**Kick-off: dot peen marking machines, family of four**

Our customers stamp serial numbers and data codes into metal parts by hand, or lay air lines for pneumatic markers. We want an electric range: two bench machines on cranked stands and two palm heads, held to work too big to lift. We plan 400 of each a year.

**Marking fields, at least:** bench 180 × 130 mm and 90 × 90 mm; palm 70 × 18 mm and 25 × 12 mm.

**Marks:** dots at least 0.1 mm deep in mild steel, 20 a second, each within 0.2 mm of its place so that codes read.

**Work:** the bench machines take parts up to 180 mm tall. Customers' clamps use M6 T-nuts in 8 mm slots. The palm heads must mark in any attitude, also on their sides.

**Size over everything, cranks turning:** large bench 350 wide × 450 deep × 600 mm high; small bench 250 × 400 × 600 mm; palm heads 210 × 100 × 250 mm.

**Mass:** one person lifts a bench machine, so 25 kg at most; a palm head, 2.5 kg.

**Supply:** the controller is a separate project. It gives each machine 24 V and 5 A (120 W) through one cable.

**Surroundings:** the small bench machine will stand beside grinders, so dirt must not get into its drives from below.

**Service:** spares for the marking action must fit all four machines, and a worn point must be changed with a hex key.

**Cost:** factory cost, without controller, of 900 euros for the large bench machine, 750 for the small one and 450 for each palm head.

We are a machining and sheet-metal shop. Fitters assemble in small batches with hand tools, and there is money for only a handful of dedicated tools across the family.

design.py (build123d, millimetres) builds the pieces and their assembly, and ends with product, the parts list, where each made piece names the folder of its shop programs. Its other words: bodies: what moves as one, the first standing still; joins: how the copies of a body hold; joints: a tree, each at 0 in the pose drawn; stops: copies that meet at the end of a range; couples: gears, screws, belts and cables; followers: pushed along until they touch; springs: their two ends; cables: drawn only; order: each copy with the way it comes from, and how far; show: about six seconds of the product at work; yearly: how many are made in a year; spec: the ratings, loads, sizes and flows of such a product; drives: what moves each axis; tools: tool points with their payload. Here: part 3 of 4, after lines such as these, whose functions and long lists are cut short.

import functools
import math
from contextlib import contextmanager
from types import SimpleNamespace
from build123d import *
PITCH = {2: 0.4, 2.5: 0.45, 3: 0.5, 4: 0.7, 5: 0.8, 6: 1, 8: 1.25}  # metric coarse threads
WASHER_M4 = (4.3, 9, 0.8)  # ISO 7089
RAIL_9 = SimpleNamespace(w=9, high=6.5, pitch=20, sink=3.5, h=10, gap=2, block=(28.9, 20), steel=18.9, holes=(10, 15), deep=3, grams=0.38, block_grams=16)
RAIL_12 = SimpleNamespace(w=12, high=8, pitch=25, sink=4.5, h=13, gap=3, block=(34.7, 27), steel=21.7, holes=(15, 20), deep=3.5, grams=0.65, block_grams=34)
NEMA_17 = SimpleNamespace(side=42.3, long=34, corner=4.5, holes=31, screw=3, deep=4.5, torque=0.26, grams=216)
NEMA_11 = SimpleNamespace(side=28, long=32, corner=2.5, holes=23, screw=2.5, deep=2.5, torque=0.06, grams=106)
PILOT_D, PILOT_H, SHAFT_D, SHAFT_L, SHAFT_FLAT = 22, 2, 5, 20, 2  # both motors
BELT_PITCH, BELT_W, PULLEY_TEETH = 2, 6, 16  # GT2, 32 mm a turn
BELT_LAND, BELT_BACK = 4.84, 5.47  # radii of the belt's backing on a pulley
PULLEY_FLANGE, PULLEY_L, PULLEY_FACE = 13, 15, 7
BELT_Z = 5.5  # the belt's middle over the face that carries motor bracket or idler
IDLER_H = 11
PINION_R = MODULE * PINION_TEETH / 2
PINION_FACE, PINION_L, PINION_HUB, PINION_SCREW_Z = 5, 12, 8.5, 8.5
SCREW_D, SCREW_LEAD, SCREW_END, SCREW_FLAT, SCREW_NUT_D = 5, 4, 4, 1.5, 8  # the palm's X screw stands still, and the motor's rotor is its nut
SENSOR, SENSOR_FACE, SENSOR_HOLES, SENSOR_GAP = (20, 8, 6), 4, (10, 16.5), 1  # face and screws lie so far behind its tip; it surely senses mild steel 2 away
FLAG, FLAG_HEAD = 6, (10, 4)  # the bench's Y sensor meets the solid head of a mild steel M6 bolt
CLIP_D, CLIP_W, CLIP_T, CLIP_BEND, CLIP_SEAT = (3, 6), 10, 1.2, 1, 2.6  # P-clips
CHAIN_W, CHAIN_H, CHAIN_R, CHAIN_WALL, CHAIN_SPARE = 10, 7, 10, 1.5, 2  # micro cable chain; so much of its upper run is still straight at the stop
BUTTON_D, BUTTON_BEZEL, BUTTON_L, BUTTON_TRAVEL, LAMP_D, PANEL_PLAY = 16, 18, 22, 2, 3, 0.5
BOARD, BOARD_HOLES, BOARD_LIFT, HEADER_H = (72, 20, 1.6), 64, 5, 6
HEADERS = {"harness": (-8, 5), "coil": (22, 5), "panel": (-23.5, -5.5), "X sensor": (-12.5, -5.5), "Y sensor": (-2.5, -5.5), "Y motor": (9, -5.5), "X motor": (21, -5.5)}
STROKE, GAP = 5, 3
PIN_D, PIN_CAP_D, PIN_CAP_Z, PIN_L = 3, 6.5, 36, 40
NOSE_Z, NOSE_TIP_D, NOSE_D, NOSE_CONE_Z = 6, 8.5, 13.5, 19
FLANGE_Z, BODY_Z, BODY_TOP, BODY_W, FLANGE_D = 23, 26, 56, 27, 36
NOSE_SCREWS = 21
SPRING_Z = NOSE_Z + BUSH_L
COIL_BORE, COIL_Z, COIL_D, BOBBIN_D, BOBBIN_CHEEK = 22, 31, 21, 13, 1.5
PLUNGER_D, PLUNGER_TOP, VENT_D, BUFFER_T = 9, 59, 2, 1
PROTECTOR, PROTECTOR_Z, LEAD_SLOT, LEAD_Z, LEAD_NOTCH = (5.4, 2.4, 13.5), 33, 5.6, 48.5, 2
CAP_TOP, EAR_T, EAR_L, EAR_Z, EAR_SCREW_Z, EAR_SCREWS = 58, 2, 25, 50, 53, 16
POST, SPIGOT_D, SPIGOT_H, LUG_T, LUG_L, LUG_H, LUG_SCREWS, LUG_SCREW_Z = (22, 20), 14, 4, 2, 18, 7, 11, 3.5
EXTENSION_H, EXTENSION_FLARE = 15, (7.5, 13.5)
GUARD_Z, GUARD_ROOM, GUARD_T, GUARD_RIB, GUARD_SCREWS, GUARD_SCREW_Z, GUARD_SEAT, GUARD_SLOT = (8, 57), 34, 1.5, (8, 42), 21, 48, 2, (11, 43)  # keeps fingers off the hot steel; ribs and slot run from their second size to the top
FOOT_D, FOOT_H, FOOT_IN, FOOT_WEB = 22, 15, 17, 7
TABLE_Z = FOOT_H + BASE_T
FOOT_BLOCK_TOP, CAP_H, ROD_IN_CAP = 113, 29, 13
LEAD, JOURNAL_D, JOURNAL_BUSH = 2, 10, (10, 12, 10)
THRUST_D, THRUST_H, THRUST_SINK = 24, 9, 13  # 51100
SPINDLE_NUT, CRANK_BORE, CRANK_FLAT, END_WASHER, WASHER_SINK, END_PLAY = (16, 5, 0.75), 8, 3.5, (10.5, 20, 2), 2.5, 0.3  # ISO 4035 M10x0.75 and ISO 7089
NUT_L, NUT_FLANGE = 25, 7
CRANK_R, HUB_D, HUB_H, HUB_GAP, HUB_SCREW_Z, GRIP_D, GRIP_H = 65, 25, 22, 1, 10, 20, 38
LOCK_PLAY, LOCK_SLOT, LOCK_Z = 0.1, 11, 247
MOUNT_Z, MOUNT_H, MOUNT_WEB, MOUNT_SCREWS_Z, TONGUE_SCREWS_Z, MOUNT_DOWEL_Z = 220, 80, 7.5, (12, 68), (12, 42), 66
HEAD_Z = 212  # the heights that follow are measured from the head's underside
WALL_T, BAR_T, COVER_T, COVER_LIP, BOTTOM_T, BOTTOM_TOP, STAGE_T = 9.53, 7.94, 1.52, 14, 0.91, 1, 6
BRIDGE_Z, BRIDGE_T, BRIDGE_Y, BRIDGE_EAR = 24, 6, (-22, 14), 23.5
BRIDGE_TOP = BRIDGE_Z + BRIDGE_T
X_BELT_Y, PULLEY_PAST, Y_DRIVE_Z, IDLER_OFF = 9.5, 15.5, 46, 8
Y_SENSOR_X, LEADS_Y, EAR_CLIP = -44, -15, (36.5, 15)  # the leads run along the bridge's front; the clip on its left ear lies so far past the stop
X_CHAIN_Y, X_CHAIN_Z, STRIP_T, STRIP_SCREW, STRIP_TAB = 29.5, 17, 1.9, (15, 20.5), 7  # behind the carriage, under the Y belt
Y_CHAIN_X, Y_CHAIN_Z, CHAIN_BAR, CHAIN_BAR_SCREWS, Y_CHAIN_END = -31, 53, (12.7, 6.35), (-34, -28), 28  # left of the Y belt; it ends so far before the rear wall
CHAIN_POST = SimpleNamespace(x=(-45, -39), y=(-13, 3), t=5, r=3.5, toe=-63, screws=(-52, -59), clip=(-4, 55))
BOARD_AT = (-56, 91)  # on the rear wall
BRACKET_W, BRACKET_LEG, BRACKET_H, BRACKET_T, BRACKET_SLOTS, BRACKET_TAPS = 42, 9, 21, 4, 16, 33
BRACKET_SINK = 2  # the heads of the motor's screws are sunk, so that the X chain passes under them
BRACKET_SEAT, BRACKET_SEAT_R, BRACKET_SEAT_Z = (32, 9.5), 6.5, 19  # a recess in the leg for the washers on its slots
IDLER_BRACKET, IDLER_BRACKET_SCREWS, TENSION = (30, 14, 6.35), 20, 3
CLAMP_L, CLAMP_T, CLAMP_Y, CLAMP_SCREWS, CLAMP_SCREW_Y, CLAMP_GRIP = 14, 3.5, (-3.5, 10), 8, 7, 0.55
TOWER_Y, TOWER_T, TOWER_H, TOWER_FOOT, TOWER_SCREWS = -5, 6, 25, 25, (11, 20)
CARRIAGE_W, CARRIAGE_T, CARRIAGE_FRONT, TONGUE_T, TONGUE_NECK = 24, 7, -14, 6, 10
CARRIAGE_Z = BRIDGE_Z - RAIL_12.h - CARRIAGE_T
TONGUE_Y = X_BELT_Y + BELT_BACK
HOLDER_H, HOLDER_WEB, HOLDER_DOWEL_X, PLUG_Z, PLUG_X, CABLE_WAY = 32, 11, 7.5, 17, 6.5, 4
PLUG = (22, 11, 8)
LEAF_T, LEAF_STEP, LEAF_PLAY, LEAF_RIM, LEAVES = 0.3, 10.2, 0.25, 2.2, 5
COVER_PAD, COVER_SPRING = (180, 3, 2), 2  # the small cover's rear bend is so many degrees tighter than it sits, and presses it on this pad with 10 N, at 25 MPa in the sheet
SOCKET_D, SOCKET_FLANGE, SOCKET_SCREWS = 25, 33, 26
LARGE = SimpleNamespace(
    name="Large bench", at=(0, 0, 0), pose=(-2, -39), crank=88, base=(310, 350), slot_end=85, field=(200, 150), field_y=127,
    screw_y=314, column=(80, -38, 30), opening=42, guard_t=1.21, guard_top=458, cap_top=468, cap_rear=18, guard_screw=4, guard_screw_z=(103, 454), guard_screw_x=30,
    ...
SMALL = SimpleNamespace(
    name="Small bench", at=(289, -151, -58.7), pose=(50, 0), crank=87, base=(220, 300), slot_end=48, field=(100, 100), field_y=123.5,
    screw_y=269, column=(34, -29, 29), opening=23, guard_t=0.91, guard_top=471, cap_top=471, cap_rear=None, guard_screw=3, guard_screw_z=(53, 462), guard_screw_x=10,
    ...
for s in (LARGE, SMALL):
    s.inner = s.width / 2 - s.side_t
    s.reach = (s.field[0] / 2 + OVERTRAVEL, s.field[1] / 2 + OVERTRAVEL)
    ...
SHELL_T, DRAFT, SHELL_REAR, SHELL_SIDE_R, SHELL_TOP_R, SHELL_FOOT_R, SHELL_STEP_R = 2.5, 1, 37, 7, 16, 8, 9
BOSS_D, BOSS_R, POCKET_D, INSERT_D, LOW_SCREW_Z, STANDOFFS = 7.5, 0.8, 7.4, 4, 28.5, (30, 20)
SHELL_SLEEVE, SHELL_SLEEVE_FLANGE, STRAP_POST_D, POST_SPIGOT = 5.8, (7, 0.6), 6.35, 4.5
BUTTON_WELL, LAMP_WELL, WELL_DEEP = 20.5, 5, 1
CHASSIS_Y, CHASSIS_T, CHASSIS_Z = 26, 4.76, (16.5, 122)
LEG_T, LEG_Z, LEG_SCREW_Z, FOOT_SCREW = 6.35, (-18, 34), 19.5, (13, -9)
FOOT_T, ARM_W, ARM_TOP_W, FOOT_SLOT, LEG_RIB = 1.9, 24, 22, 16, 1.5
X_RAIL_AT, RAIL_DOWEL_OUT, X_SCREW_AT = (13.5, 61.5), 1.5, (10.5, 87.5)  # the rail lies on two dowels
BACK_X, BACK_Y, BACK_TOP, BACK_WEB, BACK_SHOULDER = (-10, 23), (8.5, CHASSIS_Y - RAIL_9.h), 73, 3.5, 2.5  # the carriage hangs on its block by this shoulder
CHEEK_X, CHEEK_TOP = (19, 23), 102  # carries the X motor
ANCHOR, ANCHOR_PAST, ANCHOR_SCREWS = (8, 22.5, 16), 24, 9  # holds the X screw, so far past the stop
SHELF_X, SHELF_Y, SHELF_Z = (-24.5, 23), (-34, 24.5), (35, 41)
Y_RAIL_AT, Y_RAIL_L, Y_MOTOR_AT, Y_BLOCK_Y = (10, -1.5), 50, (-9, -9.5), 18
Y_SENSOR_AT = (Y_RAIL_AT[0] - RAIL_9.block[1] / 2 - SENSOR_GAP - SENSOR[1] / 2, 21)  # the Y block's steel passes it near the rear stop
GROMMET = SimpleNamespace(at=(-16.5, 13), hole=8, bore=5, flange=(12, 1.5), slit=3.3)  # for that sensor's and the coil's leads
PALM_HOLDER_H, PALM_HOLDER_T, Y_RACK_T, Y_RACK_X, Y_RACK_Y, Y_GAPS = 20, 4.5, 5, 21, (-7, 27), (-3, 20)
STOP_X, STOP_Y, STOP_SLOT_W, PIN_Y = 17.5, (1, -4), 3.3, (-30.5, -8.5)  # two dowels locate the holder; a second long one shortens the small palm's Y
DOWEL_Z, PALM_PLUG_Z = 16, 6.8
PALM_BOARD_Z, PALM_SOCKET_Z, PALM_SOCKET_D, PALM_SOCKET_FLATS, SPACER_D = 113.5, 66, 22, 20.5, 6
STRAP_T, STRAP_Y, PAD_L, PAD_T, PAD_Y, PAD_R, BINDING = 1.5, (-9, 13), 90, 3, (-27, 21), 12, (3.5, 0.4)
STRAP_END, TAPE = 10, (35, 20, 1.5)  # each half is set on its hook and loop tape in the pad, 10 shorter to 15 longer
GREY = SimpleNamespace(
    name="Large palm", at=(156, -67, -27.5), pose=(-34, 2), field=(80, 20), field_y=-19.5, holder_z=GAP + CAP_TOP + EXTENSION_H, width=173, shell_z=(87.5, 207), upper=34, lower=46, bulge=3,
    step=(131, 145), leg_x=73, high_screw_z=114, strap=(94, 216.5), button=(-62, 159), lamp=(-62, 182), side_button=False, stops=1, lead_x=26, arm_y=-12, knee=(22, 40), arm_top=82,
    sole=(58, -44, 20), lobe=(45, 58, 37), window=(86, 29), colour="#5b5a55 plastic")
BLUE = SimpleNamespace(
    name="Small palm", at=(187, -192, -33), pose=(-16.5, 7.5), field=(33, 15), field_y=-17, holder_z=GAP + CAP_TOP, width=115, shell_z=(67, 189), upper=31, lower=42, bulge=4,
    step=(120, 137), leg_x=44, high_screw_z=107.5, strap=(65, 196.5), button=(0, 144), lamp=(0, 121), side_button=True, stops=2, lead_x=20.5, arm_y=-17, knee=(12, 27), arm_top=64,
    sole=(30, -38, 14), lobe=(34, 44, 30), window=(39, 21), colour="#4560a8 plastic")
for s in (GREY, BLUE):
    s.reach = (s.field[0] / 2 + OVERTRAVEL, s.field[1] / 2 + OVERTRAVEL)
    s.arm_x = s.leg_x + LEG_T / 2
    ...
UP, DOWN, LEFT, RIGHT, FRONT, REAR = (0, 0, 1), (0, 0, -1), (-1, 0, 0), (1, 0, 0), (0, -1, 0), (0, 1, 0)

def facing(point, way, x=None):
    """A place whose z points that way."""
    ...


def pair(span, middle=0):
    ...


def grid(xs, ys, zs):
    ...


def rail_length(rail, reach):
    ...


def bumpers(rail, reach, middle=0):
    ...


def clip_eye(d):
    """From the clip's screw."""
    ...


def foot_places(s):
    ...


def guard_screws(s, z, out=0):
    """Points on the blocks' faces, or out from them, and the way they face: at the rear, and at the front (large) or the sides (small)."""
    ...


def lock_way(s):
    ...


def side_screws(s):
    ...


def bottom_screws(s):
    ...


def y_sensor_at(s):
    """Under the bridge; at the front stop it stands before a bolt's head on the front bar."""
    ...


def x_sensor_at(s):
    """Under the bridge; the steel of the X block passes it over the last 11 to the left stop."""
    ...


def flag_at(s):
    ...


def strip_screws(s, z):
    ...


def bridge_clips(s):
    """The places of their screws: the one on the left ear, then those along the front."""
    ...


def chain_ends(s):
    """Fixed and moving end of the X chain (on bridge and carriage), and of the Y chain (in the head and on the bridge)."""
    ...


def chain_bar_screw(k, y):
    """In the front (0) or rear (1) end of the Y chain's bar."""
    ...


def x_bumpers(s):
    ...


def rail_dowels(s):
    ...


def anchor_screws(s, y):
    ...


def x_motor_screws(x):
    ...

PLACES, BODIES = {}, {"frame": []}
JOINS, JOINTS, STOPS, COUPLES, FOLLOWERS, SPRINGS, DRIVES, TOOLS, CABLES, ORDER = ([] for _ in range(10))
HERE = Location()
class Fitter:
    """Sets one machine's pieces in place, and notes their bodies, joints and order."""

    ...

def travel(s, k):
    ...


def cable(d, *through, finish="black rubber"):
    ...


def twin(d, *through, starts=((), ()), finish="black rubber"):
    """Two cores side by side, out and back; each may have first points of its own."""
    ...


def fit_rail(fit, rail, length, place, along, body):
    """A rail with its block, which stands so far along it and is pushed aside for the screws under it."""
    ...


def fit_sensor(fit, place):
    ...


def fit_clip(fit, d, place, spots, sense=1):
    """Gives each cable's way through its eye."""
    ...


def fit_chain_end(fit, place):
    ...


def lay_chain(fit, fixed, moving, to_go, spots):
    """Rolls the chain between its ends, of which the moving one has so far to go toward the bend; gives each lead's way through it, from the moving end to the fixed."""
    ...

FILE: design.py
def fit_board(fit, place):
    """Gives the cables' ends at its plugs."""
    way, holes = tuple(Plane(place).z_dir), [place * Pos(x, 0) for x in pair(BOARD_HOLES)]
    fit.put("Board spacer", holes, way, 15)
    fit.put("Junction board", place * Pos(0, 0, BOARD_LIFT), way, 15)
    fit.screws(3, 12, [(hole * Pos(0, 0, BOARD_LIFT + BOARD[2])).position for hole in holes], way)
    return {name: fit.via((*spot, BOARD_LIFT + BOARD[2] + HEADER_H), DOWN, place) for name, spot in HEADERS.items()}


def fit_button(fit, place, wall):
    way = Plane(place).z_dir
    fit.unit(("Start button", place), ("Start button cap", place), "button cap", tuple(way), 30)
    fit.joint("start", "slide", "button cap", place.position, -way, range=[0, BUTTON_TRAVEL])
    fit.put("Button nut", place * Pos(0, 0, -wall - 2.5), tuple(-way), 30)
    return fit.via((0, 0, -BUTTON_L), DOWN, place)


def fit_lamp(fit, place, wall, way):
    JOINS.append([fit.put("Status lamp", place, way, 60), wall, "glue"])
    return fit.via((0, 0, -4), DOWN, place)


def fit_coil_plug(fit, place):
    way = tuple(Plane(place).z_dir)
    fit.put("Coil plug", place, way, 20)
    fit.screws(3, 10, [(place * Pos(0, 0, PLUG[2] - 2.5)).position], way)


def fit_striker(fit, tip, extended):
    """Hangs under the holder of the carriage; gives the starts of its two leads."""
    def lug_screws(z, thick):
        for way in (LEFT, RIGHT):
            fit.screws(2.5, 6, grid([way[0] * (POST[0] / 2 + thick)], pair(LUG_SCREWS), [z + LUG_SCREW_Z]), way)

    fit.on("carriage", tip)
    with fit.group("striker", DOWN, 30):
        body = fit.put("Striker body")
        with fit.group("nose", DOWN, 30):
            nose = fit.put("Nose")
            JOINS.append([fit.put("Pin bush"), nose, "press"])
        fit.screws(2.5, 8, grid(pair(NOSE_SCREWS), pair(NOSE_SCREWS), [FLANGE_Z]), DOWN)
        spring = fit.put("Return spring", Pos(0, 0, SPRING_Z), UP, 50)
        pin = fit.put("Marking pin", HERE, UP, 65, "pin")
        with fit.group("coil", UP, 35):
            bobbin, winding = fit.put("Bobbin"), fit.copies("Solenoid coil", [HERE])[0]
            fit.steps.append({"put": [winding], "in_place": "wound"})
            protector = fit.put("Thermal protector", HERE, REAR, 15)
        JOINS.extend([[winding, bobbin, "linked"], [protector, winding, "glue"]])
        fit.put("Pole ring")
        fit.put("Sleeve")
        plunger = fit.put("Plunger", body="plunger")
        buffer = fit.put("Buffer", Pos(0, 0, PLUNGER_TOP))
        fit.put("Striker cap")
        for way in (LEFT, RIGHT):
            fit.screws(2, 6, grid([way[0] * (BODY_W / 2 + EAR_T)], pair(EAR_SCREWS), [EAR_SCREW_Z]), way, "Countersunk screw")
        fit.put("Striker guard", path=[fit.way((0, -1, 0)), fit.way((0, 0, -60))])
        fit.screws(2.5, 6, grid(pair(GUARD_SCREWS), [-BODY_W / 2 - GUARD_SEAT], [GUARD_SCREW_Z]), FRONT)
        if extended:
            fit.put("Striker extension", Pos(0, 0, CAP_TOP))
            lug_screws(CAP_TOP, LUG_T)
    lug_screws(*((CAP_TOP + EXTENSION_H, (BODY_W - POST[0]) / 2) if extended else (CAP_TOP, LUG_T)))
    fit.joint("strike", "slide", "plunger", (0, 0, PIN_L), DOWN, range=[0, STROKE])
    fit.joint("pin stroke", "slide", "pin", (0, 0, NOSE_Z), DOWN, range=[0, STROKE])
    FOLLOWERS.append({"joint": fit.named("pin stroke"), "between": [pin, plunger], "toward": -1})
    fit.stops("strike", (0, STROKE), [(plunger, buffer), (plunger, nose)])
    # The coil pulls at least 5.5 N at the open gap, against the spring's 1.4, and 27 N after 3 mm: a 6 ms pulse gives a blow of 22 mJ, a dot 0.24 deep in mild steel.
    fit.drive("strike", [winding, plunger], (5.5, 60, 1500))
    SPRINGS.append({"copy": spring, "from": [fit.body, fit.point((0, 0, SPRING_Z))], "to": [fit.named("pin"), fit.point((0, 0, PIN_CAP_Z))]})
    TOOLS.append({"on": body, "at": fit.point((0, 0, 0)), "payload_kg": 0.2})
    # The protector lies in series with the winding. It and the leads are bedded in silicone, which fills the slot and is left out
    top, y = PROTECTOR_Z + PROTECTOR[2], (COIL_D + PROTECTOR[1]) / 2
    cable(0.35, fit.via((-1.8, y, top), UP), fit.via((-1.8, COIL_D / 2 - 0.2, top + 1.8), FRONT), finish="white plastic")
    return [[fit.via((-0.6, COIL_D / 2, LEAD_Z), REAR), fit.via((-0.6, BODY_W / 2 + 1, LEAD_Z), REAR)], [fit.via((1.2, y - 0.4, top), UP), fit.via((1.2, BODY_W / 2 + 2, top + 4), REAR)]]


def fit_stand(fit):
    s, column = fit.s, Pos(0, fit.s.screw_y)
    turn, bush = Rot(Z=s.crank), f"Rod bush {s.rod_d}"
    fit.own("base", Pos(0, 0, FOOT_H))
    fit.put("Rubber foot", [Pos(x, y, FOOT_H) for x, y, _ in foot_places(s)], DOWN, 20)
    fit.screws(5, 16, [(x, y, FOOT_H - FOOT_WEB) for x, y, _ in foot_places(s)], DOWN)
    fit.on("frame", column)
    with fit.group("column foot", UP, 30):
        block = fit.own("foot block", Pos(0, 0, TABLE_Z))
        JOINS.append([fit.put("Journal bush", Pos(0, 0, FOOT_BLOCK_TOP - JOURNAL_BUSH[2])), block, "press"])
    fit.screws(6, 25, [(*p, FOOT_H + 9) for p in s.block_screws], DOWN)
    rods = fit.own("rod", [Pos(*p, TABLE_Z) for p in s.rods], UP, 100)
    fit.screws(s.rod_screw, 25, [(*p, FOOT_H + 9) for p in s.rods], DOWN)
    fit.joint("lift", "slide", "head", (0, 0, s.slide_z), UP, range=list(s.lift))
    fit.joint("crank", "hinge", "spindle", (0, 0, s.cap_top), UP)
    fit.on("head", column)
    with fit.group("column slide", UP, 380):
        runner = fit.own("slide", Pos(0, 0, s.slide_z))
        for z, way in ((s.slide_z, DOWN), (s.slide_z + s.slide_h - s.bush[2], UP)):
            JOINS.extend([copy, runner, "press"] for copy in fit.put(bush, [Pos(*p, z) for p in s.rods], way))
        nut, screw = fit.unit((fit.named("lead nut"), Pos(0, 0, s.slide_z)), (fit.named("lead screw"), Pos(0, 0, FOOT_BLOCK_TOP) * turn), "spindle", DOWN, 320)
        fit.screws(s.nut_screw, 10, [(*p, s.slide_z - 2.5) for p in s.nut_screws], DOWN)
    fit.couple("lift", "crank", [nut, screw], ratio=-LEAD / 360)
    fit.put("Washer M10", Pos(0, 0, s.shoulder_z), UP, 60, "spindle")  # takes the thrust at the lower stop
    fit.on("frame", column)
    with fit.group("column top", UP, 70):
        cap = fit.own("top cap", Pos(0, 0, s.cap_z))
        JOINS.append([fit.put("Journal bush", Pos(0, 0, s.cap_z + WASHER_SINK), DOWN), cap, "press"])
    fit.stops("lift", s.lift, [(nut, block), (runner, cap)])
    fit.screws(s.rod_screw, 20, [(*p, s.cap_top - 9) for p in s.rods], UP)
    seat = Pos(0, 0, s.cap_top - THRUST_SINK)
    fit.unit(("Thrust bearing", seat), ("Thrust bearing shaft washer", seat), "spindle", UP, 45)
    fit.on("spindle", column * turn)
    JOINS.append([fit.put("Thin nut M10x0.75", Pos(0, 0, s.nut_z)), screw, "glue"])  # sets the end play; threadlocker keeps it there, and the crank's hub lies on it
    hub = s.cap_top + HUB_GAP
    fit.unit(("Crank", Pos(0, 0, hub)), ("Crank grip", Pos(CRANK_R, 0, hub + HUB_H - 0.5)), "grip", UP, 40)
    fit.joint("grip turn", "hinge", "grip", (CRANK_R, 0, hub + HUB_H), UP)
    for way in (LEFT, REAR):
        fit.screws(5, 8, [Vector(way) * (CRANK_FLAT + 8) + (0, 0, hub + HUB_SCREW_Z)], way, "Set screw")
    fit.on("frame", column)
    fit.own("left guard", Pos(0, 0, TABLE_Z), LEFT, 60)
    fit.own("right guard", Pos(0, 0, TABLE_Z), RIGHT, 60)
    spots = [spot for z in s.guard_screw_z for spot in guard_screws(s, z, s.guard_t)]
    for way in dict.fromkeys(way for _, way in spots):
        fit.screws(s.guard_screw, 2 * s.guard_screw, [p for p, w in spots if w == way], way)
    fit.on("head", column)
    way = Vector(lock_way(s))
    collar = Vector(*s.rods[1], LOCK_Z) + way * (s.rod_d / 2 + LOCK_PLAY + s.lock)
    lock, tight = fit.put(f"Lock screw M5x{s.lock}", facing(collar, lock_way(s)), way, 40, "lock screw"), 360 * LOCK_PLAY / PITCH[5]
    fit.joint("lock", "screw", "lock screw", collar, -way, pitch=PITCH[5], range=[-360 * s.lock / PITCH[5], tight], comes_out=True)
    fit.stops("lock", [tight], [(lock, rods[1])])
    fit.on("head", Pos(0, s.back, MOUNT_Z))
    mount = fit.own("mounting block", HERE, FRONT)
    fit.screws(5, 16, grid(pair(s.tongue_screws), [s.mount[1] - MOUNT_WEB], TONGUE_SCREWS_Z), FRONT)
    JOINS.append([fit.put("Dowel 5x16", facing((0, 10, MOUNT_DOWEL_Z), FRONT), FRONT), mount, "press"])


def fit_belt_motor(fit, axis, place, way):
    """Bracket, motor and pulley; gives the pulley."""
    down, rotor = place * facing((0, 0, BRACKET_H), DOWN), f"{axis} rotor"
    with fit.group(f"{axis} drive", way, 30):
        fit.put("Motor bracket", place)
        fit.drive(axis, fit.unit(("Motor 42", down), ("Motor 42 rotor", down), rotor, UP, 40), (25, 51, 100))
        fit.screws(3, 6, [(place * Pos(p)).position for p in grid(pair(NEMA_17.holes), pair(NEMA_17.holes), [BRACKET_H - BRACKET_T + BRACKET_SINK])], DOWN)
        pulley = fit.put("Pulley", place * Pos(0, 0, 1), DOWN, 30, rotor)
        fit.screws(3, 4, [(place * Pos(SHAFT_FLAT + 4, 0, PULLEY_L - 2)).position], tuple(Plane(place).x_dir), "Set screw", rotor)
        fit.screws(3, 4, [(place * Pos(0, SHAFT_D / 2 + 4, PULLEY_L - 2)).position], tuple(Plane(place).y_dir), "Set screw", rotor)
    fit.joint(f"{axis} motor", "hinge", rotor, place.position, UP)
    return pulley


def fit_idler(fit, axis, place, screw):
    idler = fit.unit(("Idler sleeve", place), ("Idler", place * Pos(0, 0, 1)), f"{axis} idler wheel", UP, 20)[1]
    fit.screws(3, screw, [(place * Pos(0, 0, IDLER_H)).position], UP)  # clamps the inner rings
    fit.joint(f"{axis} idler", "hinge", f"{axis} idler wheel", place.position, UP)
    return idler


def fit_belt_clamp(fit, place):
    way = tuple(Plane(place).z_dir)
    clamp = fit.put("Belt clamp", place, path=[fit.way(Vector(way) * 2), fit.way((0, 0, 30))])
    fit.screws(2.5, 8, [(place * Pos(x, CLAMP_SCREW_Y, CLAMP_T)).position for x in pair(CLAMP_SCREWS)], way)
    return clamp


def couple_belt(fit, axis, pulley, idler, belt, clamp, sense):
    # The motor drives the slide, through the belt that the clamp grips; it is listed as following it
    fit.couple(f"{axis} motor", axis, [pulley, clamp], ratio=sense * 360 / (PULLEY_TEETH * BELT_PITCH), belt=belt)
    fit.couple(f"{axis} idler", f"{axis} motor", [idler, pulley], belt=belt)


def fit_shutter(fit):
    """Four leaves and four sliders lie in each other by turns, captive in the tray; the holder pushes them along by their windows."""
    s, tray = fit.s, fit.named("bottom plate-1")
    share = s.pose[0] / LEAVES
    layers = [(k, f"{kind} {letter}") for k, letter in enumerate("abcd", 1) for kind in ("leaf", "slider")]
    for n, (k, word) in reversed(list(enumerate(layers))):
        fit.put(f"Shutter {word}", Pos(k * share, s.field_y, BOTTOM_TOP + n * LEAF_T), DOWN, 45, word)
    spacers = fit.put("Tray spacer", [Pos(x, y, BOTTOM_TOP) for x, y, _ in bottom_screws(s)], DOWN)
    ends = [(spacers[1], spacers[4]), (tray, fit.named("rear wall-1"))] + [(f"Shutter {word}-1",) * 2 for _, word in layers]
    centred = {fit.named("X"): -s.pose[0], **{fit.named(f"{word} X"): -share for _, word in layers[::2]}}
    for n, ((k, word), stops) in enumerate(zip(layers, ends)):
        at, reach = (k * share, s.field_y, BOTTOM_TOP + n * LEAF_T), [-LEAF_STEP, LEAF_STEP]
        if n % 2:
            joint = f"{word} Y"
            fit.joint(joint, "slide", word, at, REAR, range=reach)
        else:
            joint, reach = f"{word} X", [end - share for end in reach]
            fit.joint(joint, "slide", word, at, RIGHT, range=reach, after={name: value for name, value in centred.items() if name != fit.named(joint)})
        fit.stops(joint, reach, [(f"Shutter {word}-1", stop) for stop in stops])
        fit.body = fit.named(word)
    fit.body = fit.named("head")

def fit_head(fit):
    s, head = fit.s, Pos(0, 0, HEAD_Z)
    x_ends, y_ends = chain_ends(s)
    beam = head * Pos(0, s.field_y + s.pose[1])
    tool = beam * Pos(s.pose[0], 0)
    fit.on("head", head)
    fit.own("stage plate")
    blocks = [fit_rail(fit, s.y_rail, rail_length(s.y_rail, s.reach[1]), facing((x, s.field_y, s.stage_top), UP, REAR), s.pose[1], "bridge") for x in pair(2 * s.y_rail_x)]
    ends = fit.put("Bumper", [Pos(p) for p in grid(pair(2 * s.y_rail_x), bumpers(s.y_rail, s.reach[1], s.field_y), [s.stage_top])])
    fit.joint("Y", "slide", "bridge", (0, s.field_y + s.pose[1], BRIDGE_Z), REAR, range=travel(s, 1))
    fit.stops("Y", travel(s, 1), [(blocks[0], end) for end in ends[:2]])

    fit.on("bridge", beam)
    with fit.group("X stage", UP, 40):
        fit.own("bridge")
        fit_rail(fit, RAIL_12, rail_length(RAIL_12, s.reach[0]), facing((0, 0, BRIDGE_Z), DOWN), s.pose[0], "carriage")
        x_sensor, y_sensor = fit_sensor(fit, facing(x_sensor_at(s), DOWN)), fit_sensor(fit, facing(y_sensor_at(s), DOWN, LEFT))
        fit.on("carriage", tool)
        carriage = fit.put("Bench carriage", Pos(0, 0, CARRIAGE_Z), path=[fit.way((0, 0, -0.5)), fit.way((0, 50, 0))])
        fit.screws(3, 6, grid(pair(RAIL_12.holes[0]), pair(RAIL_12.holes[1]), [CARRIAGE_Z + CARRIAGE_T - 3]), DOWN)
        fit.on("bridge", beam)
        fit.put("Tray spacer", [Pos(p) for p in strip_screws(s, X_CHAIN_Z)], DOWN)
        with fit.group("X chain", DOWN, 30):
            fit.own("chain strip")
            x_fixed = fit_chain_end(fit, x_ends[0])
        fit.screws(3, 14, strip_screws(s, X_CHAIN_Z - STRIP_T), DOWN)
        fit.on("carriage", tool)
        x_moving = fit_chain_end(fit, x_ends[1])
    fit.on("bridge", beam)
    fit.screws(3, 5, [p for x in pair(2 * s.y_rail_x) for p in grid(pair(s.y_rail.holes[1], x), pair(s.y_rail.holes[0]), [BRIDGE_TOP - s.y_rail.deep - 0.5])], UP)
    fit.joint("X", "slide", "carriage", (s.pose[0], 0, BRIDGE_Z), RIGHT, range=travel(s, 0))
    fit.stops("X", travel(s, 0), [(carriage, end) for end in fit.put("Bumper", [Pos(p) for p in x_bumpers(s)])])
    idler = fit_idler(fit, "X", Pos(-s.pulley_x, X_BELT_Y, BRIDGE_TOP), 16)
    belt = fit.belt("X belt", Pos(0, X_BELT_Y, BRIDGE_TOP + BELT_Z))
    fit.on("carriage", tool)
    clamp = fit_belt_clamp(fit, facing((0, TONGUE_Y, BRIDGE_TOP + BELT_Z), FRONT))
    fit.on("bridge", beam)
    couple_belt(fit, "X", fit_belt_motor(fit, "X", Pos(s.pulley_x, X_BELT_Y, BRIDGE_TOP), UP), idler, belt, clamp, -1)
    seats = grid(pair(BRACKET_SLOTS, s.pulley_x), [X_BELT_Y - (BRACKET_W + BRACKET_LEG) / 2], [BRIDGE_TOP + BRACKET_SEAT_Z])
    fit.put("Washer M4", [Pos(p) for p in seats], FRONT, 15)
    fit.screws(4, 25, [Vector(p) + (0, 0, WASHER_M4[2]) for p in seats], UP)
    fit.put("Belt tower", Pos(BELT_BACK, TOWER_Y, BRIDGE_TOP))
    fit.screws(3, 10, grid([BELT_BACK + x for x in TOWER_SCREWS], [TOWER_Y], [BRIDGE_TOP + TOWER_T]), UP)

    fit.on("head", head)
    with fit.group("rear", REAR, s.rear):
        fit.own("rear wall")
        plugs = fit_board(fit, facing((BOARD_AT[0], s.rear, BOARD_AT[1]), FRONT))
        pulley = fit_belt_motor(fit, "Y", Pos(0, s.y_pulleys[1], Y_DRIVE_Z) * Rot(Z=180), FRONT)
        fit.screws(4, 12, grid(pair(BRACKET_TAPS), [s.back - 4.5], [Y_DRIVE_Z + BRACKET_LEG]), REAR)
        fit.put("Head socket", facing((s.socket[0], s.back, s.socket[1]), REAR), REAR)
        fit.screws(3, 8, grid(pair(SOCKET_SCREWS, s.socket[0]), [s.back + 2.5], pair(SOCKET_SCREWS, s.socket[1])), REAR)
        fit.own("chain bar", HERE, FRONT)
        fit.screws(3, 12, [chain_bar_screw(1, s.back - 3.5)], REAR)
        y_fixed = fit_chain_end(fit, y_ends[0])
    fit.screws(3, 12, grid(s.stage_screws, [s.back - 3.5], [s.stage_top - STAGE_T / 2]), REAR)
    with fit.group("front", FRONT, 40):
        bar = fit.own("front bar")
        fit.put("Idler bracket", Pos(0, s.front, Y_DRIVE_Z), REAR)
        fit.screws(3, 12, grid(pair(IDLER_BRACKET_SCREWS), [s.front - BAR_T + 3.5], [Y_DRIVE_Z - IDLER_BRACKET[2] / 2]), FRONT)
        idler = fit_idler(fit, "Y", Pos(0, s.y_pulleys[0], Y_DRIVE_Z), 20)
        fit.put("Nut M3", facing((0, s.y_pulleys[0], Y_DRIVE_Z - IDLER_BRACKET[2]), DOWN), DOWN, 15)
        fit.screws(FLAG, 8, [flag_at(s)], REAR, "Bolt")
        if s.shutter:
            JOINS.append([fit.put("Cover pad", Pos(0, s.front - BAR_T + 0.5 + COVER_PAD[1] / 2, s.bar_top)), bar, "glue"])
    fit.screws(3, 12, grid(s.stage_screws, [s.front - BAR_T + 3.5], [s.stage_top - STAGE_T / 2]) + [chain_bar_screw(0, s.front - BAR_T + 3.5)], FRONT)
    belt = fit.belt("Y belt", Pos(0, sum(s.y_pulleys) / 2, Y_DRIVE_Z + BELT_Z) * Rot(Z=90))
    fit.on("bridge", beam)
    couple_belt(fit, "Y", pulley, idler, belt, fit_belt_clamp(fit, facing((BELT_BACK, TOWER_Y, Y_DRIVE_Z + BELT_Z), LEFT)), 1)
    fit.put("Chain post")
    fit.screws(3, 10, grid(CHAIN_POST.screws, [sum(CHAIN_POST.y) / 2], [BRIDGE_TOP + CHAIN_POST.t]), UP)
    y_moving = fit_chain_end(fit, y_ends[1])
    ear, *clips = bridge_clips(s)
    on_ear = fit_clip(fit, CLIP_D[0], ear, [(0, 0)], -1)[0]
    x_motor = [point for clip, x in zip(clips, s.clips) if x > CHAIN_POST.toe for point in fit_clip(fit, CLIP_D[0], clip, [(0, 0)], -1)[0]]
    on_left = [[], []] if s.shutter else fit_clip(fit, CLIP_D[0], clips[-1], [(-0.6, 0), (0.75, 0)])
    on_post = fit_clip(fit, CLIP_D[1], facing((CHAIN_POST.x[0], *CHAIN_POST.clip), LEFT, FRONT), [(0, -1.5), (-0.5, 1.4), (1.9, 1.1), (2.1, -0.5)])

    fit.on("carriage", tool)
    foot = CARRIAGE_Z - HOLDER_H - (LEAF_T if s.shutter else 0)
    if s.shutter:
        fit.put("Shutter leaf e", Pos(0, 0, CARRIAGE_Z - LEAF_T), DOWN)
    with fit.group("striker post", DOWN, 30):
        holder = fit.own("holder", Pos(0, 0, foot))
        JOINS.append([fit.put("Dowel 3x10", Pos(HOLDER_DOWEL_X, 0, foot + HOLDER_H - 6)), holder, "press"])
    fit.screws(4, 16, [(0, 0, foot + HOLDER_H - HOLDER_WEB)], DOWN)
    fit.on("head", head)
    fit.own("cover", HERE, *((UP, 120) if s.shutter else (RIGHT, s.width + 20)))
    fit.screws(3, 6, [(x, y + COVER_T, z) for x, y, z in s.lip_screws], REAR)
    if s.shutter:
        fit_shutter(fit)
    fit.own("bottom plate", Pos(0, 0, BOTTOM_TOP - BOTTOM_T), DOWN, 50)
    fit.screws(3, 12 if s.shutter else 8, [(x, y, BOTTOM_TOP - BOTTOM_T) for x, y, _ in bottom_screws(s)], DOWN)
    with fit.group("panel", LEFT, 40):
        plate = fit.own("left plate", Pos(-s.inner, 0))
        button = fit_button(fit, facing((1 - s.width / 2, *s.button), LEFT), s.side_t - 1)
        lamp = fit_lamp(fit, facing((4.5 - s.width / 2, *s.lamp), LEFT), plate, RIGHT)
    fit.own("right plate", Pos(s.inner, 0), RIGHT)
    for way in (LEFT, RIGHT):
        fit.screws(4, 16, [(way[0] * s.width / 2, y, z) for y, z in side_screws(s)], way, "Countersunk screw")
    fit.on("carriage", tool)
    plug = facing((PLUG_X, POST[1] / 2, foot + PLUG_Z), REAR) if s.shutter else facing((-POST[0] / 2, 0, foot + PLUG_Z), LEFT)
    fit_coil_plug(fit, plug)
    leads = fit_striker(fit, tool * Pos(0, 0, foot - CAP_TOP - (0 if s.shutter else EXTENSION_H)), not s.shutter)

    fit.on("carriage", tool)
    if s.shutter:
        loop = [fit.via((9, 24, foot - 10), (1, 0, 0.1)), fit.via((25, 17, foot + 1), (0, -0.4, 1)), fit.via((25, 14.5, foot + 8), (0, -0.1, 1))]
    else:
        loop = [fit.via((-7, 23, foot - 17), (-0.4, 0.4, 0.8)), fit.via((-16, 27, foot + 6), UP)]
    twin(1.3, *loop, fit.via((PLUG[0] / 2, 0, PLUG[2] / 2), LEFT, plug), starts=leads, finish="white plastic")

    # The coil's lead goes through the X chain to the bridge; there the X motor's and both sensors' leads join it, and all four go through the Y chain to the board.
    # Both chains roll over the whole travel, clear of the belts. The leads are tied to the tongue and to each chain end; the ties are left out
    groove, behind, left, lying = (POST[1] - CABLE_WAY) / 2, TONGUE_Y + TONGUE_T + 1.6, -s.reach[0], BRIDGE_TOP + clip_eye(CLIP_D[0])[2]
    if s.shutter:
        coil = [fit.via((0, POST[1] / 2, foot + PLUG_Z), (0, -1, 1))]
    else:  # the plug is on the holder's left: the lead goes round the rear corner to the cable way
        level = foot + PLUG_Z + 2
        coil = [fit.via((-POST[0] / 2 - 2, PLUG[0] / 2, level), REAR), fit.via((-7, POST[1] / 2 + 7, level), RIGHT), fit.via((-0.5, POST[1] / 2 + 2, level + 2), (0.2, -1, 0.6))]
    coil += [fit.via((0, groove, CARRIAGE_Z - 1), UP), fit.via((0, groove + 4.5, CARRIAGE_Z + 3), REAR), fit.via((0, behind - 4.5, CARRIAGE_Z + 2.6), REAR),
            fit.via((0, behind, CARRIAGE_Z + 7), UP), fit.via((-2, behind, BRIDGE_Z - 1), (-0.2, 0, 1)), fit.via((-8, X_CHAIN_Y - 2, BRIDGE_TOP + 5), (-0.1, 0.4, 1))]
    coil += lay_chain(fit, x_fixed, x_moving, s.reach[0] - s.pose[0], [(0, 0)])[0]
    in_chain = lay_chain(fit, y_fixed, y_moving, s.reach[1] + s.pose[1], [(2.2, 0), (-0.3, 0), (-2.6, -0.9), (-2.6, 0.8)])
    fit.on("bridge", beam)
    edge, eye = BRIDGE_Y[0] - 3, CHAIN_POST.x[0] - clip_eye(CLIP_D[1])[2]
    coil += [fit.via((left - 19, X_CHAIN_Y + 0.5, BRIDGE_TOP - 3), (-0.7, 0, 0.7)), *on_ear, fit.via((left - 27, LEADS_Y + 7, lying), FRONT), fit.via((left - 19, LEADS_Y - 1, lying), RIGHT), *on_left[0],
             fit.via((eye - 8, LEADS_Y - 1, lying), RIGHT)]
    side = s.pulley_x - NEMA_17.side / 2
    x_motor = [fit.via((side, X_BELT_Y - 12, BRIDGE_TOP + BRACKET_H + 26), LEFT), fit.via((side - 8, X_BELT_Y - 14, BRIDGE_TOP + BRACKET_H + 17), (0, -0.3, -1)), fit.via((side - 8, LEADS_Y, lying + 8.5), DOWN),
               *([fit.via((side - 16.5, LEADS_Y, lying), LEFT)] if s.shutter else []), *x_motor, fit.via((eye + 11, LEADS_Y, lying), LEFT)]
    tail = x_sensor_at(s)[0] - SENSOR[0]
    x_sensor = [x_sensor, fit.via((tail - 6.5, edge, BRIDGE_Z + 3), (0, -0.15, 1)), fit.via((tail, edge + 0.5, lying + 0.5), (1, 0.2, 0)), *on_left[1], fit.via((eye - 8, LEADS_Y - 4, lying), RIGHT)]
    tail = Y_SENSOR_X + SENSOR[0]
    y_sensor = [y_sensor, fit.via((tail + 6.5, edge, BRIDGE_Z + 3), (0, -0.15, 1)), fit.via((tail, edge + 0.5, lying + 0.5), (-1, 0.2, 0)), fit.via((eye + 8, LEADS_Y - 3.5, lying), LEFT)]
    top = Y_CHAIN_Z + 2 * CHAIN_R + CHAIN_H / 2
    for k, (name, start) in enumerate((("X motor", x_motor), ("coil", coil), ("X sensor", x_sensor), ("Y sensor", y_sensor))):
        fit.on("bridge", beam)
        over_post = [fit.via((eye + 1.5 - k, 0, top - 3), (0.1, 1, 0.35)), fit.via((eye + 10.5 - k, 12 - 1.2 * k, top), RIGHT)]
        fit.on("head", head)
        x, z = (a + b for a, b in zip(BOARD_AT, HEADERS[name]))
        lean = (0.03 * (x - Y_CHAIN_X), 0, 1)
        to_board = [fit.via((Y_CHAIN_X + 1.5 - 3 * k, s.rear - 19.5, Y_CHAIN_Z + 12), lean), fit.via((x + (4 if name == "coil" else 1), s.rear - 20.5, z - 8), lean)]
        through = [*start, *on_post[k], *over_post, *in_chain[k], *to_board, plugs[name]]
        twin(1.3, *through, finish="white plastic") if name == "coil" else cable(2.5 if name == "X motor" else 1.5, *through)
    high = Y_DRIVE_Z + BRACKET_H + 26
    cable(2.5, fit.via((-NEMA_17.side / 2, s.y_pulleys[1], high), LEFT), fit.via((-36, s.y_pulleys[1], high - 2), (-1, 0, -0.3)), plugs["Y motor"])
    for start in (button, lamp):
        twin(1, start, fit.via((-74, s.rear - 50, 82), REAR), plugs["panel"])
    for u in (-3, 0, 3):
        cable(3, fit.via((s.socket[0] + u, s.rear - 2, s.socket[1]), FRONT), fit.via(((s.socket[0] + BOARD_AT[0] + HEADERS["harness"][0]) / 2 + u, s.rear - 28, (s.socket[1] + BOARD_AT[1] + HEADERS["harness"][1]) / 2),
                                                                                  (BOARD_AT[0] + HEADERS["harness"][0] - s.socket[0], 0, BOARD_AT[1] + HEADERS["harness"][1] - s.socket[1])), plugs["harness"])


def build_bench(s):
    fit = Fitter(s)
    with fit.group("marker", UP, 560):
        fit_stand(fit)
        with fit.group("marking head", FRONT, 40):
            fit_head(fit)
        fit.on("head")
        fit.screws(5, 16, grid(pair(s.mount_screws), [s.back + MOUNT_WEB], [MOUNT_Z + z for z in MOUNT_SCREWS_Z]), REAR)


def fit_pinion_motor(fit, turn, rack):
    """The Y motor stands on the shelf, with its pinion underneath."""
    place = facing((*Y_MOTOR_AT, SHELF_Z[1]), DOWN)
    shaft = place * Rot(Z=turn)
    with fit.group("Y drive", UP, 30):
        fit.drive("Y", fit.unit(("Motor 28", place), ("Motor 28 rotor", shaft), "Y rotor", DOWN, 30), (6, 12, 60))
        hub = shaft * facing((0, 0, SHAFT_L), DOWN)
        pinion = fit.put("Pinion", hub, DOWN, 20, "Y rotor")
        fit.put("Set screw M3x3", hub * facing((SHAFT_FLAT + 3, 0, PINION_SCREW_Z), RIGHT), Plane(hub).x_dir, 10, "Y rotor")
    fit.screws(2.5, 5, grid(pair(NEMA_11.holes, Y_MOTOR_AT[0]), pair(NEMA_11.holes, Y_MOTOR_AT[1]), [SHELF_Z[0] + 3]), DOWN)
    fit.joint("Y motor", "hinge", "Y rotor", place.position, UP)
    fit.couple("Y motor", "Y", [pinion, rack], ratio=round(math.degrees(1 / PINION_R), 4))  # the pinion drives; it is listed as following


def fit_screw_motor(fit):
    """The X motor rides on the carriage, and winds itself along its screw."""
    s, place = fit.s, facing((CHEEK_X[0], *X_SCREW_AT), RIGHT)
    motor, rotor = fit.copies("Screw motor 28", [place]) + fit.copies("Screw motor 28 rotor", [place], "X rotor")
    screw = fit.copies(fit.named("X screw"), [facing((s.anchor_x - s.pose[0], *X_SCREW_AT), RIGHT)], "frame")[0]
    fit.step([motor, rotor, screw], LEFT, s.screw_l + 30)
    fit.screws(2.5, 6, x_motor_screws(CHEEK_X[1]), RIGHT)
    fit.drive("X", [motor, rotor], (20, 50, 60))
    fit.joint("X motor", "hinge", "X rotor", place.position, RIGHT)
    fit.couple("X motor", "X", [rotor, screw], ratio=360 / SCREW_LEAD, unit=True)


def build_palm(s):
    fit, works, pin_y = Fitter(s), Pos(0, 0, s.holder_z), s.field_y + s.pose[1]
    saddle, back, lean = works * Pos(s.pose[0], 0), CHASSIS_Y + CHASSIS_T, math.tan(math.radians(DRAFT))
    tool = saddle * Pos(0, pin_y)
    with fit.group("marker", UP, 240):
        fit.on("frame", works)
        plate = fit.own("chassis")
        JOINS.extend([post, plate, "press"] for post in fit.put("Strap post", [facing((x, 0, z), REAR) for x, z in s.shell_screws[2:]], FRONT, 20))
        JOINS.extend([dowel, plate, "press"] for dowel in fit.put("Dowel 3x6", [facing((x, y - RAIL_DOWEL_OUT, z), REAR) for x, y, z in rail_dowels(s)], FRONT, 20))
        block = fit_rail(fit, RAIL_9, rail_length(RAIL_9, s.reach[0]), facing((X_RAIL_AT[0], CHASSIS_Y, X_RAIL_AT[1]), FRONT), s.pose[0], "saddle")
        ends = fit.put("Bumper", [facing((x, CHASSIS_Y, X_RAIL_AT[1]), FRONT) for x in bumpers(RAIL_9, s.reach[0], X_RAIL_AT[0])], FRONT)
        fit.joint("X", "slide", "saddle", (s.pose[0] + X_RAIL_AT[0], CHASSIS_Y, X_RAIL_AT[1]), RIGHT, range=travel(s, 0))
        fit.stops("X", travel(s, 0), [(block, end) for end in ends])
        x_sensor = fit_sensor(fit, facing(s.sensor_at, FRONT))
        plugs = fit_board(fit, facing((0, CHASSIS_Y, PALM_BOARD_Z), FRONT))

        fit.on("saddle", saddle)
        with fit.group("Y stage", FRONT, 70):
            carriage = fit.put("Palm carriage")
            fit.put("Grommet", Pos(*GROMMET.at, SHELF_Z[1]), UP, 70)
            fit.joint("Y", "slide", "carriage", (Y_RAIL_AT[0], pin_y + Y_BLOCK_Y, SHELF_Z[0]), REAR, range=travel(s, 1))
            y_rack = f"Y rack-{len(PLACES.get('Y rack', [])) + 1}"
            fit_pinion_motor(fit, math.degrees((Y_MOTOR_AT[1] - pin_y) / PINION_R), y_rack)
            fit_rail(fit, RAIL_9, Y_RAIL_L, facing((*Y_RAIL_AT, SHELF_Z[0]), DOWN, REAR), pin_y + Y_BLOCK_Y - Y_RAIL_AT[1], "carriage")
            y_sensor = fit_sensor(fit, facing((*Y_SENSOR_AT, SHELF_Z[0]), DOWN, REAR))
            fit_screw_motor(fit)
            fit.on("carriage", tool)
            with fit.group("Y rack", DOWN, 30):
                fit.put("Y rack", Pos(0, 0, PALM_HOLDER_H))
                dowels = [fit.put(f"Dowel 3x{24 if k < s.stops else 10}", Pos(STOP_X, y, DOWEL_Z)) for k, y in enumerate(STOP_Y)]
            JOINS.extend([dowel, y_rack, "press"] for dowel in dowels)
            fit.stops("Y", travel(s, 1), [(dowels[s.stops - 1], carriage), (dowels[0], carriage)])
            fit.put("Palm holder", HERE, DOWN)
            fit.screws(3, 12, grid(pair(RAIL_9.holes[1], Y_RAIL_AT[0]), pair(RAIL_9.holes[0], Y_BLOCK_Y), [PALM_HOLDER_H - PALM_HOLDER_T]), DOWN)
            plug = facing((0, POST[1] / 2, PALM_PLUG_Z), REAR)
            fit_coil_plug(fit, plug)
        fit.on("saddle", saddle)
        fit.screws(3, 6, grid(pair(RAIL_9.holes[0], X_RAIL_AT[0]), [BACK_Y[1] - BACK_WEB], pair(RAIL_9.holes[1], X_RAIL_AT[1])), FRONT)

        fit.on("frame", works)
        fit.put("Lead screw anchor", Pos(s.anchor_x, *X_SCREW_AT), RIGHT, 20)
        fit.screws(3, 4, [(s.anchor_x + ANCHOR[0] / 2, X_SCREW_AT[0] - SCREW_FLAT - 4, X_SCREW_AT[1])], FRONT, "Set screw")
        fit.screws(3, 10, anchor_screws(s, back), REAR)
        fit.put("Leg", [Pos(-s.leg_x, CHASSIS_Y) * Rot(Z=180), Pos(s.leg_x, 0)], DOWN, 60)
        fit.screws(3, 10, grid(pair(2 * s.leg_x), [back], [LEG_SCREW_Z]), REAR)
        fit.on("frame")
        with fit.group("rear", REAR, 50):
            rear = fit.own("rear shell")
            JOINS.extend([sleeve, rear, "press"] for sleeve in fit.put("Shell sleeve", [facing((x, back, s.holder_z + z), REAR) for x, z in s.shell_screws], REAR, 15))
        with fit.group("handle", FRONT, 80):
            floor, halves = s.strap[1] - STRAP_T / 2 - TAPE[2], [Pos(0, sum(STRAP_Y) / 2) * Rot(Z=turn) for turn in (0, 180)]
            pad, binding = fit.put("Strap pad", Pos(0, 0, floor)), fit.copies("Pad binding", [Pos(0, 0, floor)])[0]
            fit.steps.append({"put": [binding], "in_place": "wound"})
            tapes = fit.put("Strap tape", [half * Pos(STRAP_END - BINDING[0], 0, floor) for half in halves], FRONT, 60)
            webs = fit.own("strap", [half * Pos(0, -sum(STRAP_Y) / 2) for half in halves], FRONT, 60)
            JOINS.extend([[binding, pad, "sew"]] + [[tape, cloth, "sew"] for tape, web in zip(tapes, webs) for cloth in (web, pad)])
        socket = facing((s.width / 2, 0, s.holder_z + PALM_SOCKET_Z), RIGHT)
        with fit.group("inlet", FRONT, 60):
            fit.put("Palm socket", socket)
            fit.put("Socket nut", socket * Pos(0, 0, -SHELL_T - 3 - 12.5 * lean), LEFT, 20)
        if s.side_button:
            with fit.group("panel", FRONT, 60):
                button = fit_button(fit, facing((-s.width / 2, *s.button), LEFT), SHELL_T + 9.5 * lean)
            lamp = fit_lamp(fit, facing((SHELL_T + 1 - s.width / 2, *s.lamp), LEFT), rear, FRONT)
        with fit.group("front", FRONT, 50):
            front = fit.own("front shell")
            for length, spots in zip(STANDOFFS, (s.shell_screws[:2], s.shell_screws[2:])):
                places = [facing((x, -length, s.holder_z + z), REAR, UP) for x, z in spots]
                JOINS.extend([insert, front, "press"] for insert in fit.put("Insert M3", places, REAR))  # knurled, and sunk in hot
                fit.put(f"Standoff M3x{length}", places, REAR)
            if not s.side_button:
                button = fit_button(fit, facing((s.button[0], WELL_DEEP - s.upper, s.button[1]), FRONT), SHELL_T - WELL_DEEP)
                lamp = fit_lamp(fit, facing((s.lamp[0], SHELL_T + 1 - s.upper, s.lamp[1]), FRONT), front, REAR)
        fit.screws(3, 40, [(x, back + SHELL_T + SHELL_SLEEVE_FLANGE[1], s.holder_z + z) for x, z in s.shell_screws], REAR)
        leads = fit_striker(fit, tool * Pos(0, 0, GAP - s.holder_z), s.holder_z > GAP + CAP_TOP)
        fit.on("frame")
        fit.own("foot", HERE, DOWN, 90)
        for way in (LEFT, RIGHT):
            seat = Vector(way[0] * (s.arm_x + FOOT_T), FOOT_SCREW[0], s.holder_z + FOOT_SCREW[1])
            fit.put("Washer M4", facing(seat, way), way, 15)
            fit.screws(4, 8, [seat + Vector(way) * WASHER_M4[2]], way)

    # The striker is plugged in at the holder, through the shell's mouth. From there the coil's lead hangs in a loop to the grommet, and goes up between Y motor and back plate.
    # The four moving leads are tied together beside the Y motor, and swing in one bow to the board; the ties are left out
    fit.on("carriage", tool)
    exit_z, middle = GAP + LEAD_Z - s.holder_z, POST[1] / 2 + PLUG[2] / 2
    twin(1.3, fit.via((7, 22, exit_z + 3), (1, 0.2, 0.2)), fit.via((s.lead_x, 20, 0), (0, -0.2, 1)), fit.via((PLUG[0] / 2, middle, PALM_PLUG_Z), LEFT), starts=leads, finish="white plastic")
    coil = [fit.via((-PLUG[0] / 2, middle, PALM_PLUG_Z), LEFT), fit.via((GROMMET.at[0], middle + 5.5, PALM_PLUG_Z + 0.5), (0, 1, 0.1))]
    fit.on("saddle", saddle)
    duct, riser, out = BACK_Y[0] - 2, Y_MOTOR_AT[0] + NEMA_11.side / 2 + 5, (-0.5, -0.35, 1)

    def through_duct(u, z, y):
        """Through the grommet, along the duct at that height and up beside the Y motor."""
        return [*[fit.via((GROMMET.at[0] + u, GROMMET.at[1], level), UP) for level in (SHELF_Z[0] - 2, SHELF_Z[1] + 2)], fit.via((BACK_X[0] + 1, duct, z + 0.5), (1, -0.15, 0.15)), fit.via((riser - 5, duct, z + 1), RIGHT),
                fit.via((riser, 1, z + 3), (0, -1, 0.3)), fit.via((riser, y, z + 14), UP), fit.via((riser - 2, y, 88), out)]

    coil += [fit.via((GROMMET.at[0] - 1, 23, 16), UP), *through_duct(-0.9, 53, -8)]
    y_sensor = [y_sensor, fit.via((-10.5, -4.2, 31), (-1, 0, -0.3)), fit.via((-15.3, 6, 27.5), REAR), *through_duct(1.3, 49.5, -10.5)]
    x_motor = [fit.via((CHEEK_X[0] - 26, X_SCREW_AT[0] - NEMA_11.side / 2, 81), FRONT), fit.via((riser - 14.5, -12.5, 88), (0.1, -0.5, 1))]
    y_motor = [fit.via((Y_MOTOR_AT[0] + 4, -16, SHELF_Z[1] + NEMA_11.long), UP), fit.via((riser - 17, -16.5, 84), (-0.3, -0.15, 1))]
    fit.on("frame", works)
    bow = lambda x, z: fit.via((x, -3, z), (0.1, 1, 0.3))
    twin(1.3, *coil, bow(26, 113), plugs["coil"], finish="white plastic")
    cable(2.5, *x_motor, bow(24, 104), plugs["X motor"])
    cable(2.5, *y_motor, bow(13, 104), plugs["Y motor"])
    cable(1.5, *y_sensor, bow(16, 109), fit.via((7, 5, 111), LEFT), plugs["Y sensor"])
    x, y = s.sensor_at[0] - SENSOR[0] - 10, CHASSIS_Y - SENSOR[2] / 2
    cable(1.5, x_sensor, *[fit.via((x, y, z), UP) for z in (s.sensor_at[2] + 8, 92)], fit.via((x + 2, 14, 104), (0.2, -1, 0.3)), fit.via((-20, 6, 107), RIGHT), plugs["X sensor"])
    for start in ([button], [lamp, fit.via((12 - s.width / 2, 10, 68), UP), fit.via((12 - s.width / 2, 12, 90), UP)] if s.side_button else [lamp]):
        twin(1, *start, fit.via((10 - s.leg_x, 3, 101), (0.2, 0.3, 1)), plugs["panel"])
    x, wall = s.width / 2 - 11, SHELL_T - s.upper + 5  # the harness bends forward behind its socket, and runs along the front wall, over the moving leads
    for v in (-3, 0, 3):
        cable(3, fit.via((x, 0, PALM_SOCKET_Z + v), LEFT), fit.via((x - 9, -10, PALM_SOCKET_Z + 1 + v), (0, -1, 0.2)), fit.via((x - 9 - v, wall, 84), UP), fit.via((x - 12 - v, wall, 101 - v), (-0.15, 0, 1)),
              fit.via((x - 25 - v, wall + 1, 115 - v), LEFT), fit.via((6 + v, wall + 1, 115 - v), LEFT), fit.via((HEADERS["harness"][0] + v, -6, PALM_BOARD_Z + HEADERS["harness"][1]), REAR), plugs["harness"])


def marking(dots):
    machines = (LARGE, SMALL, GREY, BLUE)
    each = lambda joint, values, seconds: [{"move": {f"{s.name} {joint}": value for s in machines}, "seconds": seconds} for value in values]
    moves = [{"move": {f"{s.name} crank": 360 * (-s.lift[0] - GAP) / LEAD for s in (LARGE, SMALL)}, "seconds": 1.6}] + each("start", (BUTTON_TRAVEL, 0), 0.15)
    for dot in dots:
        move = {f"{s.name} {axis}": round(dot[k] * s.field[k] / 2 - s.pose[k], 2) for s in machines for k, axis in enumerate("XY")}
        for kind, axis in (("leaf", "X"), ("slider", "Y")):
            move.update({f"{SMALL.name} {kind} {letter} {axis}": move[f"{SMALL.name} {axis}"] / LEAVES for letter in "abcd"})
        moves += [{"move": move, "seconds": 0.45}] + each("strike", (GAP - 0.1, 0), 0.12)
    return moves


def placed(name, piece):
    return [place * piece for place in PLACES[name]]


build_bench(LARGE)
build_bench(SMALL)
build_palm(GREY)
build_palm(BLUE)

# ---------------------------------------------------------------- parts list
ALUMINIUM, SHEET, STAINLESS, IRON = "aluminium 6061-T6", "aluminium 5052-H32", "stainless steel 304", "free-cutting steel 11SMnPb30"
SCREW_MOTOR = f"non-captive linear stepper motor, frame 28, 32 long, 0.06 N m, 0.67 A, with preloaded nut and lead screw {SCREW_D} x {SCREW_LEAD} cut to length"
PIECES = {}


def made(material, finish, *names, folder=None, **more):
    for name in names:
        PIECES[name] = {"folder": folder or name.lower().replace(" ", "_"), "material": material, "finish": finish, **more}


def bought(name, what, material, finish, grams, threads=(), **more):
    PIECES[name] = {"bought": what, "material": material, "finish": finish, "grams": round(grams, 2), **({"threads": list(threads)} if threads else {}), **more}


def thread(male, d, start, way, length, pitch=None):
    return {"male": male, "d": d, "pitch": pitch or PITCH[d], "from": list(start), "to": [a + b * length for a, b in zip(start, way)]}


for s in (LARGE, SMALL):
    own = lambda *words: [f"{s.name} {word}" for word in words]
    made(ALUMINIUM, "#4a4a50 paint", *own("base"))
    made(ALUMINIUM, "aluminium", *own("foot block", "top cap", "slide", "mounting block", "rear wall", "front bar", "bridge", "chain bar"))
    made(*(("mild steel S235", "zinc steel") if s.shutter else (ALUMINIUM, "aluminium")), *own("stage plate"))
    made(ALUMINIUM, "#19191b paint", *own("left plate", "right plate"))
    made(ALUMINIUM, "black anodised aluminium" if s.shutter else "aluminium", *own("holder"), folder="bench_holder")
    made(SHEET, "#111112 paint" if s.shutter else "aluminium", *own("cover"))
    made(STAINLESS, "stainless steel", *own("left guard", "right guard", "bottom plate", "chain strip"))
    bought(*own("rod"), f"ground guide shaft {s.rod_d} f7, {s.rod_l:.0f} long, both ends tapped M{s.rod_screw}", "hardened shaft steel", "chrome", 0.0061 * s.rod_d ** 2 * s.rod_l,
           [thread(False, s.rod_screw, (0, 0, 0), UP, 20), thread(False, s.rod_screw, (0, 0, s.rod_l), DOWN, 20)])
    pair_name, span = f"trapezoidal lead screw Tr{s.screw_d}x{LEAD} with turned ends and flanged bronze nut", s.shoulder_z - FOOT_BLOCK_TOP - 1
    bought(*own("lead screw"), pair_name, "steel C45", "blackened steel", 0.0055 * s.screw_d ** 2 * span + 35,
           [thread(True, s.screw_d, (0, 0, 0.5), UP, span, LEAD), thread(True, JOURNAL_D, (0, 0, s.nut_z - 1 - FOOT_BLOCK_TOP), UP, SPINDLE_NUT[1] + 0.8, SPINDLE_NUT[2])])
    bought(*own("lead nut"), pair_name, "phosphor bronze", "bronze", 0.25 * s.screw_d ** 2, [thread(False, s.screw_d, (0, 0, -NUT_FLANGE), UP, NUT_FLANGE + NUT_L, LEAD)])
    bought(f"Lock screw M5x{s.lock}", f"knurled thumb screw M5 x {s.lock}, with collar, head 20 x 11.5", "stainless steel 303", "stainless steel", 14 + 0.13 * s.lock, [thread(True, 5, (0, 0, 0), DOWN, s.lock)])
    bought(f"Rod bush {s.rod_d}", "wrapped composite bush {} x {} x {}".format(*s.bush), "mild steel strip with sintered bronze and PTFE lining", "tin-plated steel", 0.0059 * (s.bush[1] ** 2 - s.bush[0] ** 2) * s.bush[2])
    for axis, centres in zip("XY", s.belts):
        length = 2 * centres + PULLEY_TEETH * BELT_PITCH
        bought(*own(f"{axis} belt"), f"timing belt round-tooth 2 mm, 6 wide, endless, {length:.0f} long", "rubber", "black rubber", 0.008 * length, flexible=True)
for s in (GREY, BLUE):
    made("PC-ABS", s.colour, f"{s.name} front shell", f"{s.name} rear shell")
    made("mild steel S235", "zinc steel", f"{s.name} chassis")
    made(STAINLESS, "stainless steel", f"{s.name} foot")
    bought(f"{s.name} X screw", SCREW_MOTOR, "stainless steel 303", "stainless steel", 0.13 * s.screw_l + 0.7, [thread(True, SCREW_D, (0, 0, 0), DOWN, s.screw_l, SCREW_LEAD)])
    made("fabric", "black fabric", f"{s.name} strap")
made(ALUMINIUM, "aluminium", "Bench carriage", "Motor bracket", "Idler bracket", "Belt clamp", "Belt tower", "Striker extension", "Palm carriage", "Palm holder", "Leg", "Chain post", "Lead screw anchor", "Strap post")
made(STAINLESS, "stainless steel", *[f"Shutter leaf {letter}" for letter in "abcde"], *[f"Shutter slider {letter}" for letter in "abcd"])
made(IRON, "nickel", "Striker body", "Striker cap", "Nose", "Pole ring", "Plunger")
made(IRON, "blackened steel", "Pinion")
made("brass C360", "brass", "Sleeve", "Y rack", "Shell sleeve")
made("phosphor bronze", "bronze", "Pin bush")
made("phenolic laminate", "brown plastic", "Bobbin")
made("PA6-GF30", "black plastic", "Striker guard")
made("rubber FKM", "black rubber", "Buffer")
made("spring steel", "bright steel", "Return spring")
made("fabric", "black fabric", "Strap pad")
made("FR4", "green plastic", "Junction board")

for name in PLACES:
    kind, _, size = name.rpartition(" ")
    standard = {"Screw": "ISO4762", "Countersunk screw": "ISO10642", "Set screw": "ISO4026", "Nut": "ISO4032", "Thin nut": "ISO4035", "Washer": "ISO7089"}.get(kind)
    if standard:
        PIECES[name] = {"bought": f"{standard} {size}", "finish": "blackened steel" if name in ("Countersunk screw M4x16", "Set screw M5x8") else "stainless steel"}
    if kind == "Dowel":
        d, length = map(int, size.split("x"))
        bought(name, f"hardened dowel pin {d} m6 x {length}, steel, ISO 8734", "hardened steel, 60 HRC", "ground steel", 0.0062 * d * d * length)
    if kind == "Rail":
        rail, length = RAIL_9 if size.startswith("9") else RAIL_12, int(size.partition("x")[2])
        what = f"profile rail and carriage miniature {rail.w}, standard, {length} long, {1.86 if rail is RAIL_9 else 2.84} kN"
        bought(name, what, "bearing steel", "ground steel", rail.grams * length)
        bought(f"Block on rail {size}", what, "bearing steel", "ground steel", rail.block_grams, [thread(False, 3, p, DOWN, rail.deep) for p in grid(pair(rail.holes[0]), pair(rail.holes[1]), [rail.h])])
for frame, amps in ((NEMA_17, 1.2), (NEMA_11, 0.67)):
    what = f"hybrid stepper motor, frame {frame.side:.0f}, {frame.long} long, 1.8 degrees, D shaft 5 x {SHAFT_L}, {frame.torque} N m, {amps} A"
    bought(f"Motor {frame.side:.0f}", what, "laminated steel", "black paint", 0.78 * frame.grams, [thread(False, frame.screw, p, DOWN, frame.deep) for p in grid(pair(frame.holes), pair(frame.holes), [0])])
    bought(f"Motor {frame.side:.0f} rotor", what, "stainless steel 303", "ground steel", 0.22 * frame.grams)

bought("Screw motor 28", SCREW_MOTOR, "laminated steel", "black paint", 0.78 * NEMA_11.grams, PIECES["Motor 28"]["threads"])
bought("Screw motor 28 rotor", SCREW_MOTOR, "stainless steel 303", "ground steel", 0.22 * NEMA_11.grams, [thread(False, SCREW_D, (0, 0, PILOT_H - 1), DOWN, NEMA_11.long, SCREW_LEAD)])
for length in STANDOFFS:
    bought(f"Standoff M3x{length}", f"male-female hexagon standoff M3 x {length} + 5, 5.5 across flats, brass", "brass", "brass", 0.21 * length, [thread(True, 3, (0, 0, 0), DOWN, 5), thread(False, 3, (0, 0, length), DOWN, 9)])
PIECES.update({"Insert M3": {"bought": "INSERT M3x5"}, "Status lamp": {"bought": "LED 3", "finish": "clear"}, "Bolt M6x8": {"bought": "ISO4017 M6x8", "finish": "zinc steel"}})
bought("Rubber foot", "rubber foot 22 x 15 with steel washer, screw hole M5, 14 kg", "rubber", "black rubber", 6)
bought("Journal bush", "wrapped composite bush {} x {} x {}".format(*JOURNAL_BUSH), "mild steel strip with sintered bronze and PTFE lining", "tin-plated steel", 2.6)
bought("Thrust bearing", "axial ball bearing, bore 10, outside 24, 9 high", "bearing steel 100Cr6", "ground steel", 12.4)
bought("Thrust bearing shaft washer", "axial ball bearing, bore 10, outside 24, 9 high", "bearing steel 100Cr6", "ground steel", 7.6)
for d in CLIP_D:
    bought(f"Cable clip {d}", f"nylon P-clip {d} mm, 10 wide, M4, black", "pa6", "black plastic", 0.45 + 0.067 * d, flexible=True)
bought("Grommet", "rubber grommet for an 8 mm hole, 8 x 5, 6 mm panel", "rubber", "black rubber", 0.55)
bought("Chain end", "end bracket with strain relief for a micro cable chain, 7 x 5 inside, R10", "PA6-GF30", "black plastic", 0.6)
bought("Cover pad", "self-adhesive sponge rubber strip {} x {} x {}".format(*COVER_PAD), "foam", "black rubber", 0.2)
bought("Thermal protector", "thermal cut-out, bimetal, self-resetting, opens at 120 C, 24 V 5 A, 13.5 x 5.4 x 2.4", "PPS-GF40", "white plastic", 0.5)
bought("Strap tape", "hook and loop tape, 20 wide, sew-on", "fabric", "black fabric", 0.5)
bought("Pad binding", "nylon binding tape, 10 wide", "fabric", "#2a2a2d fabric", 1, flexible=True)
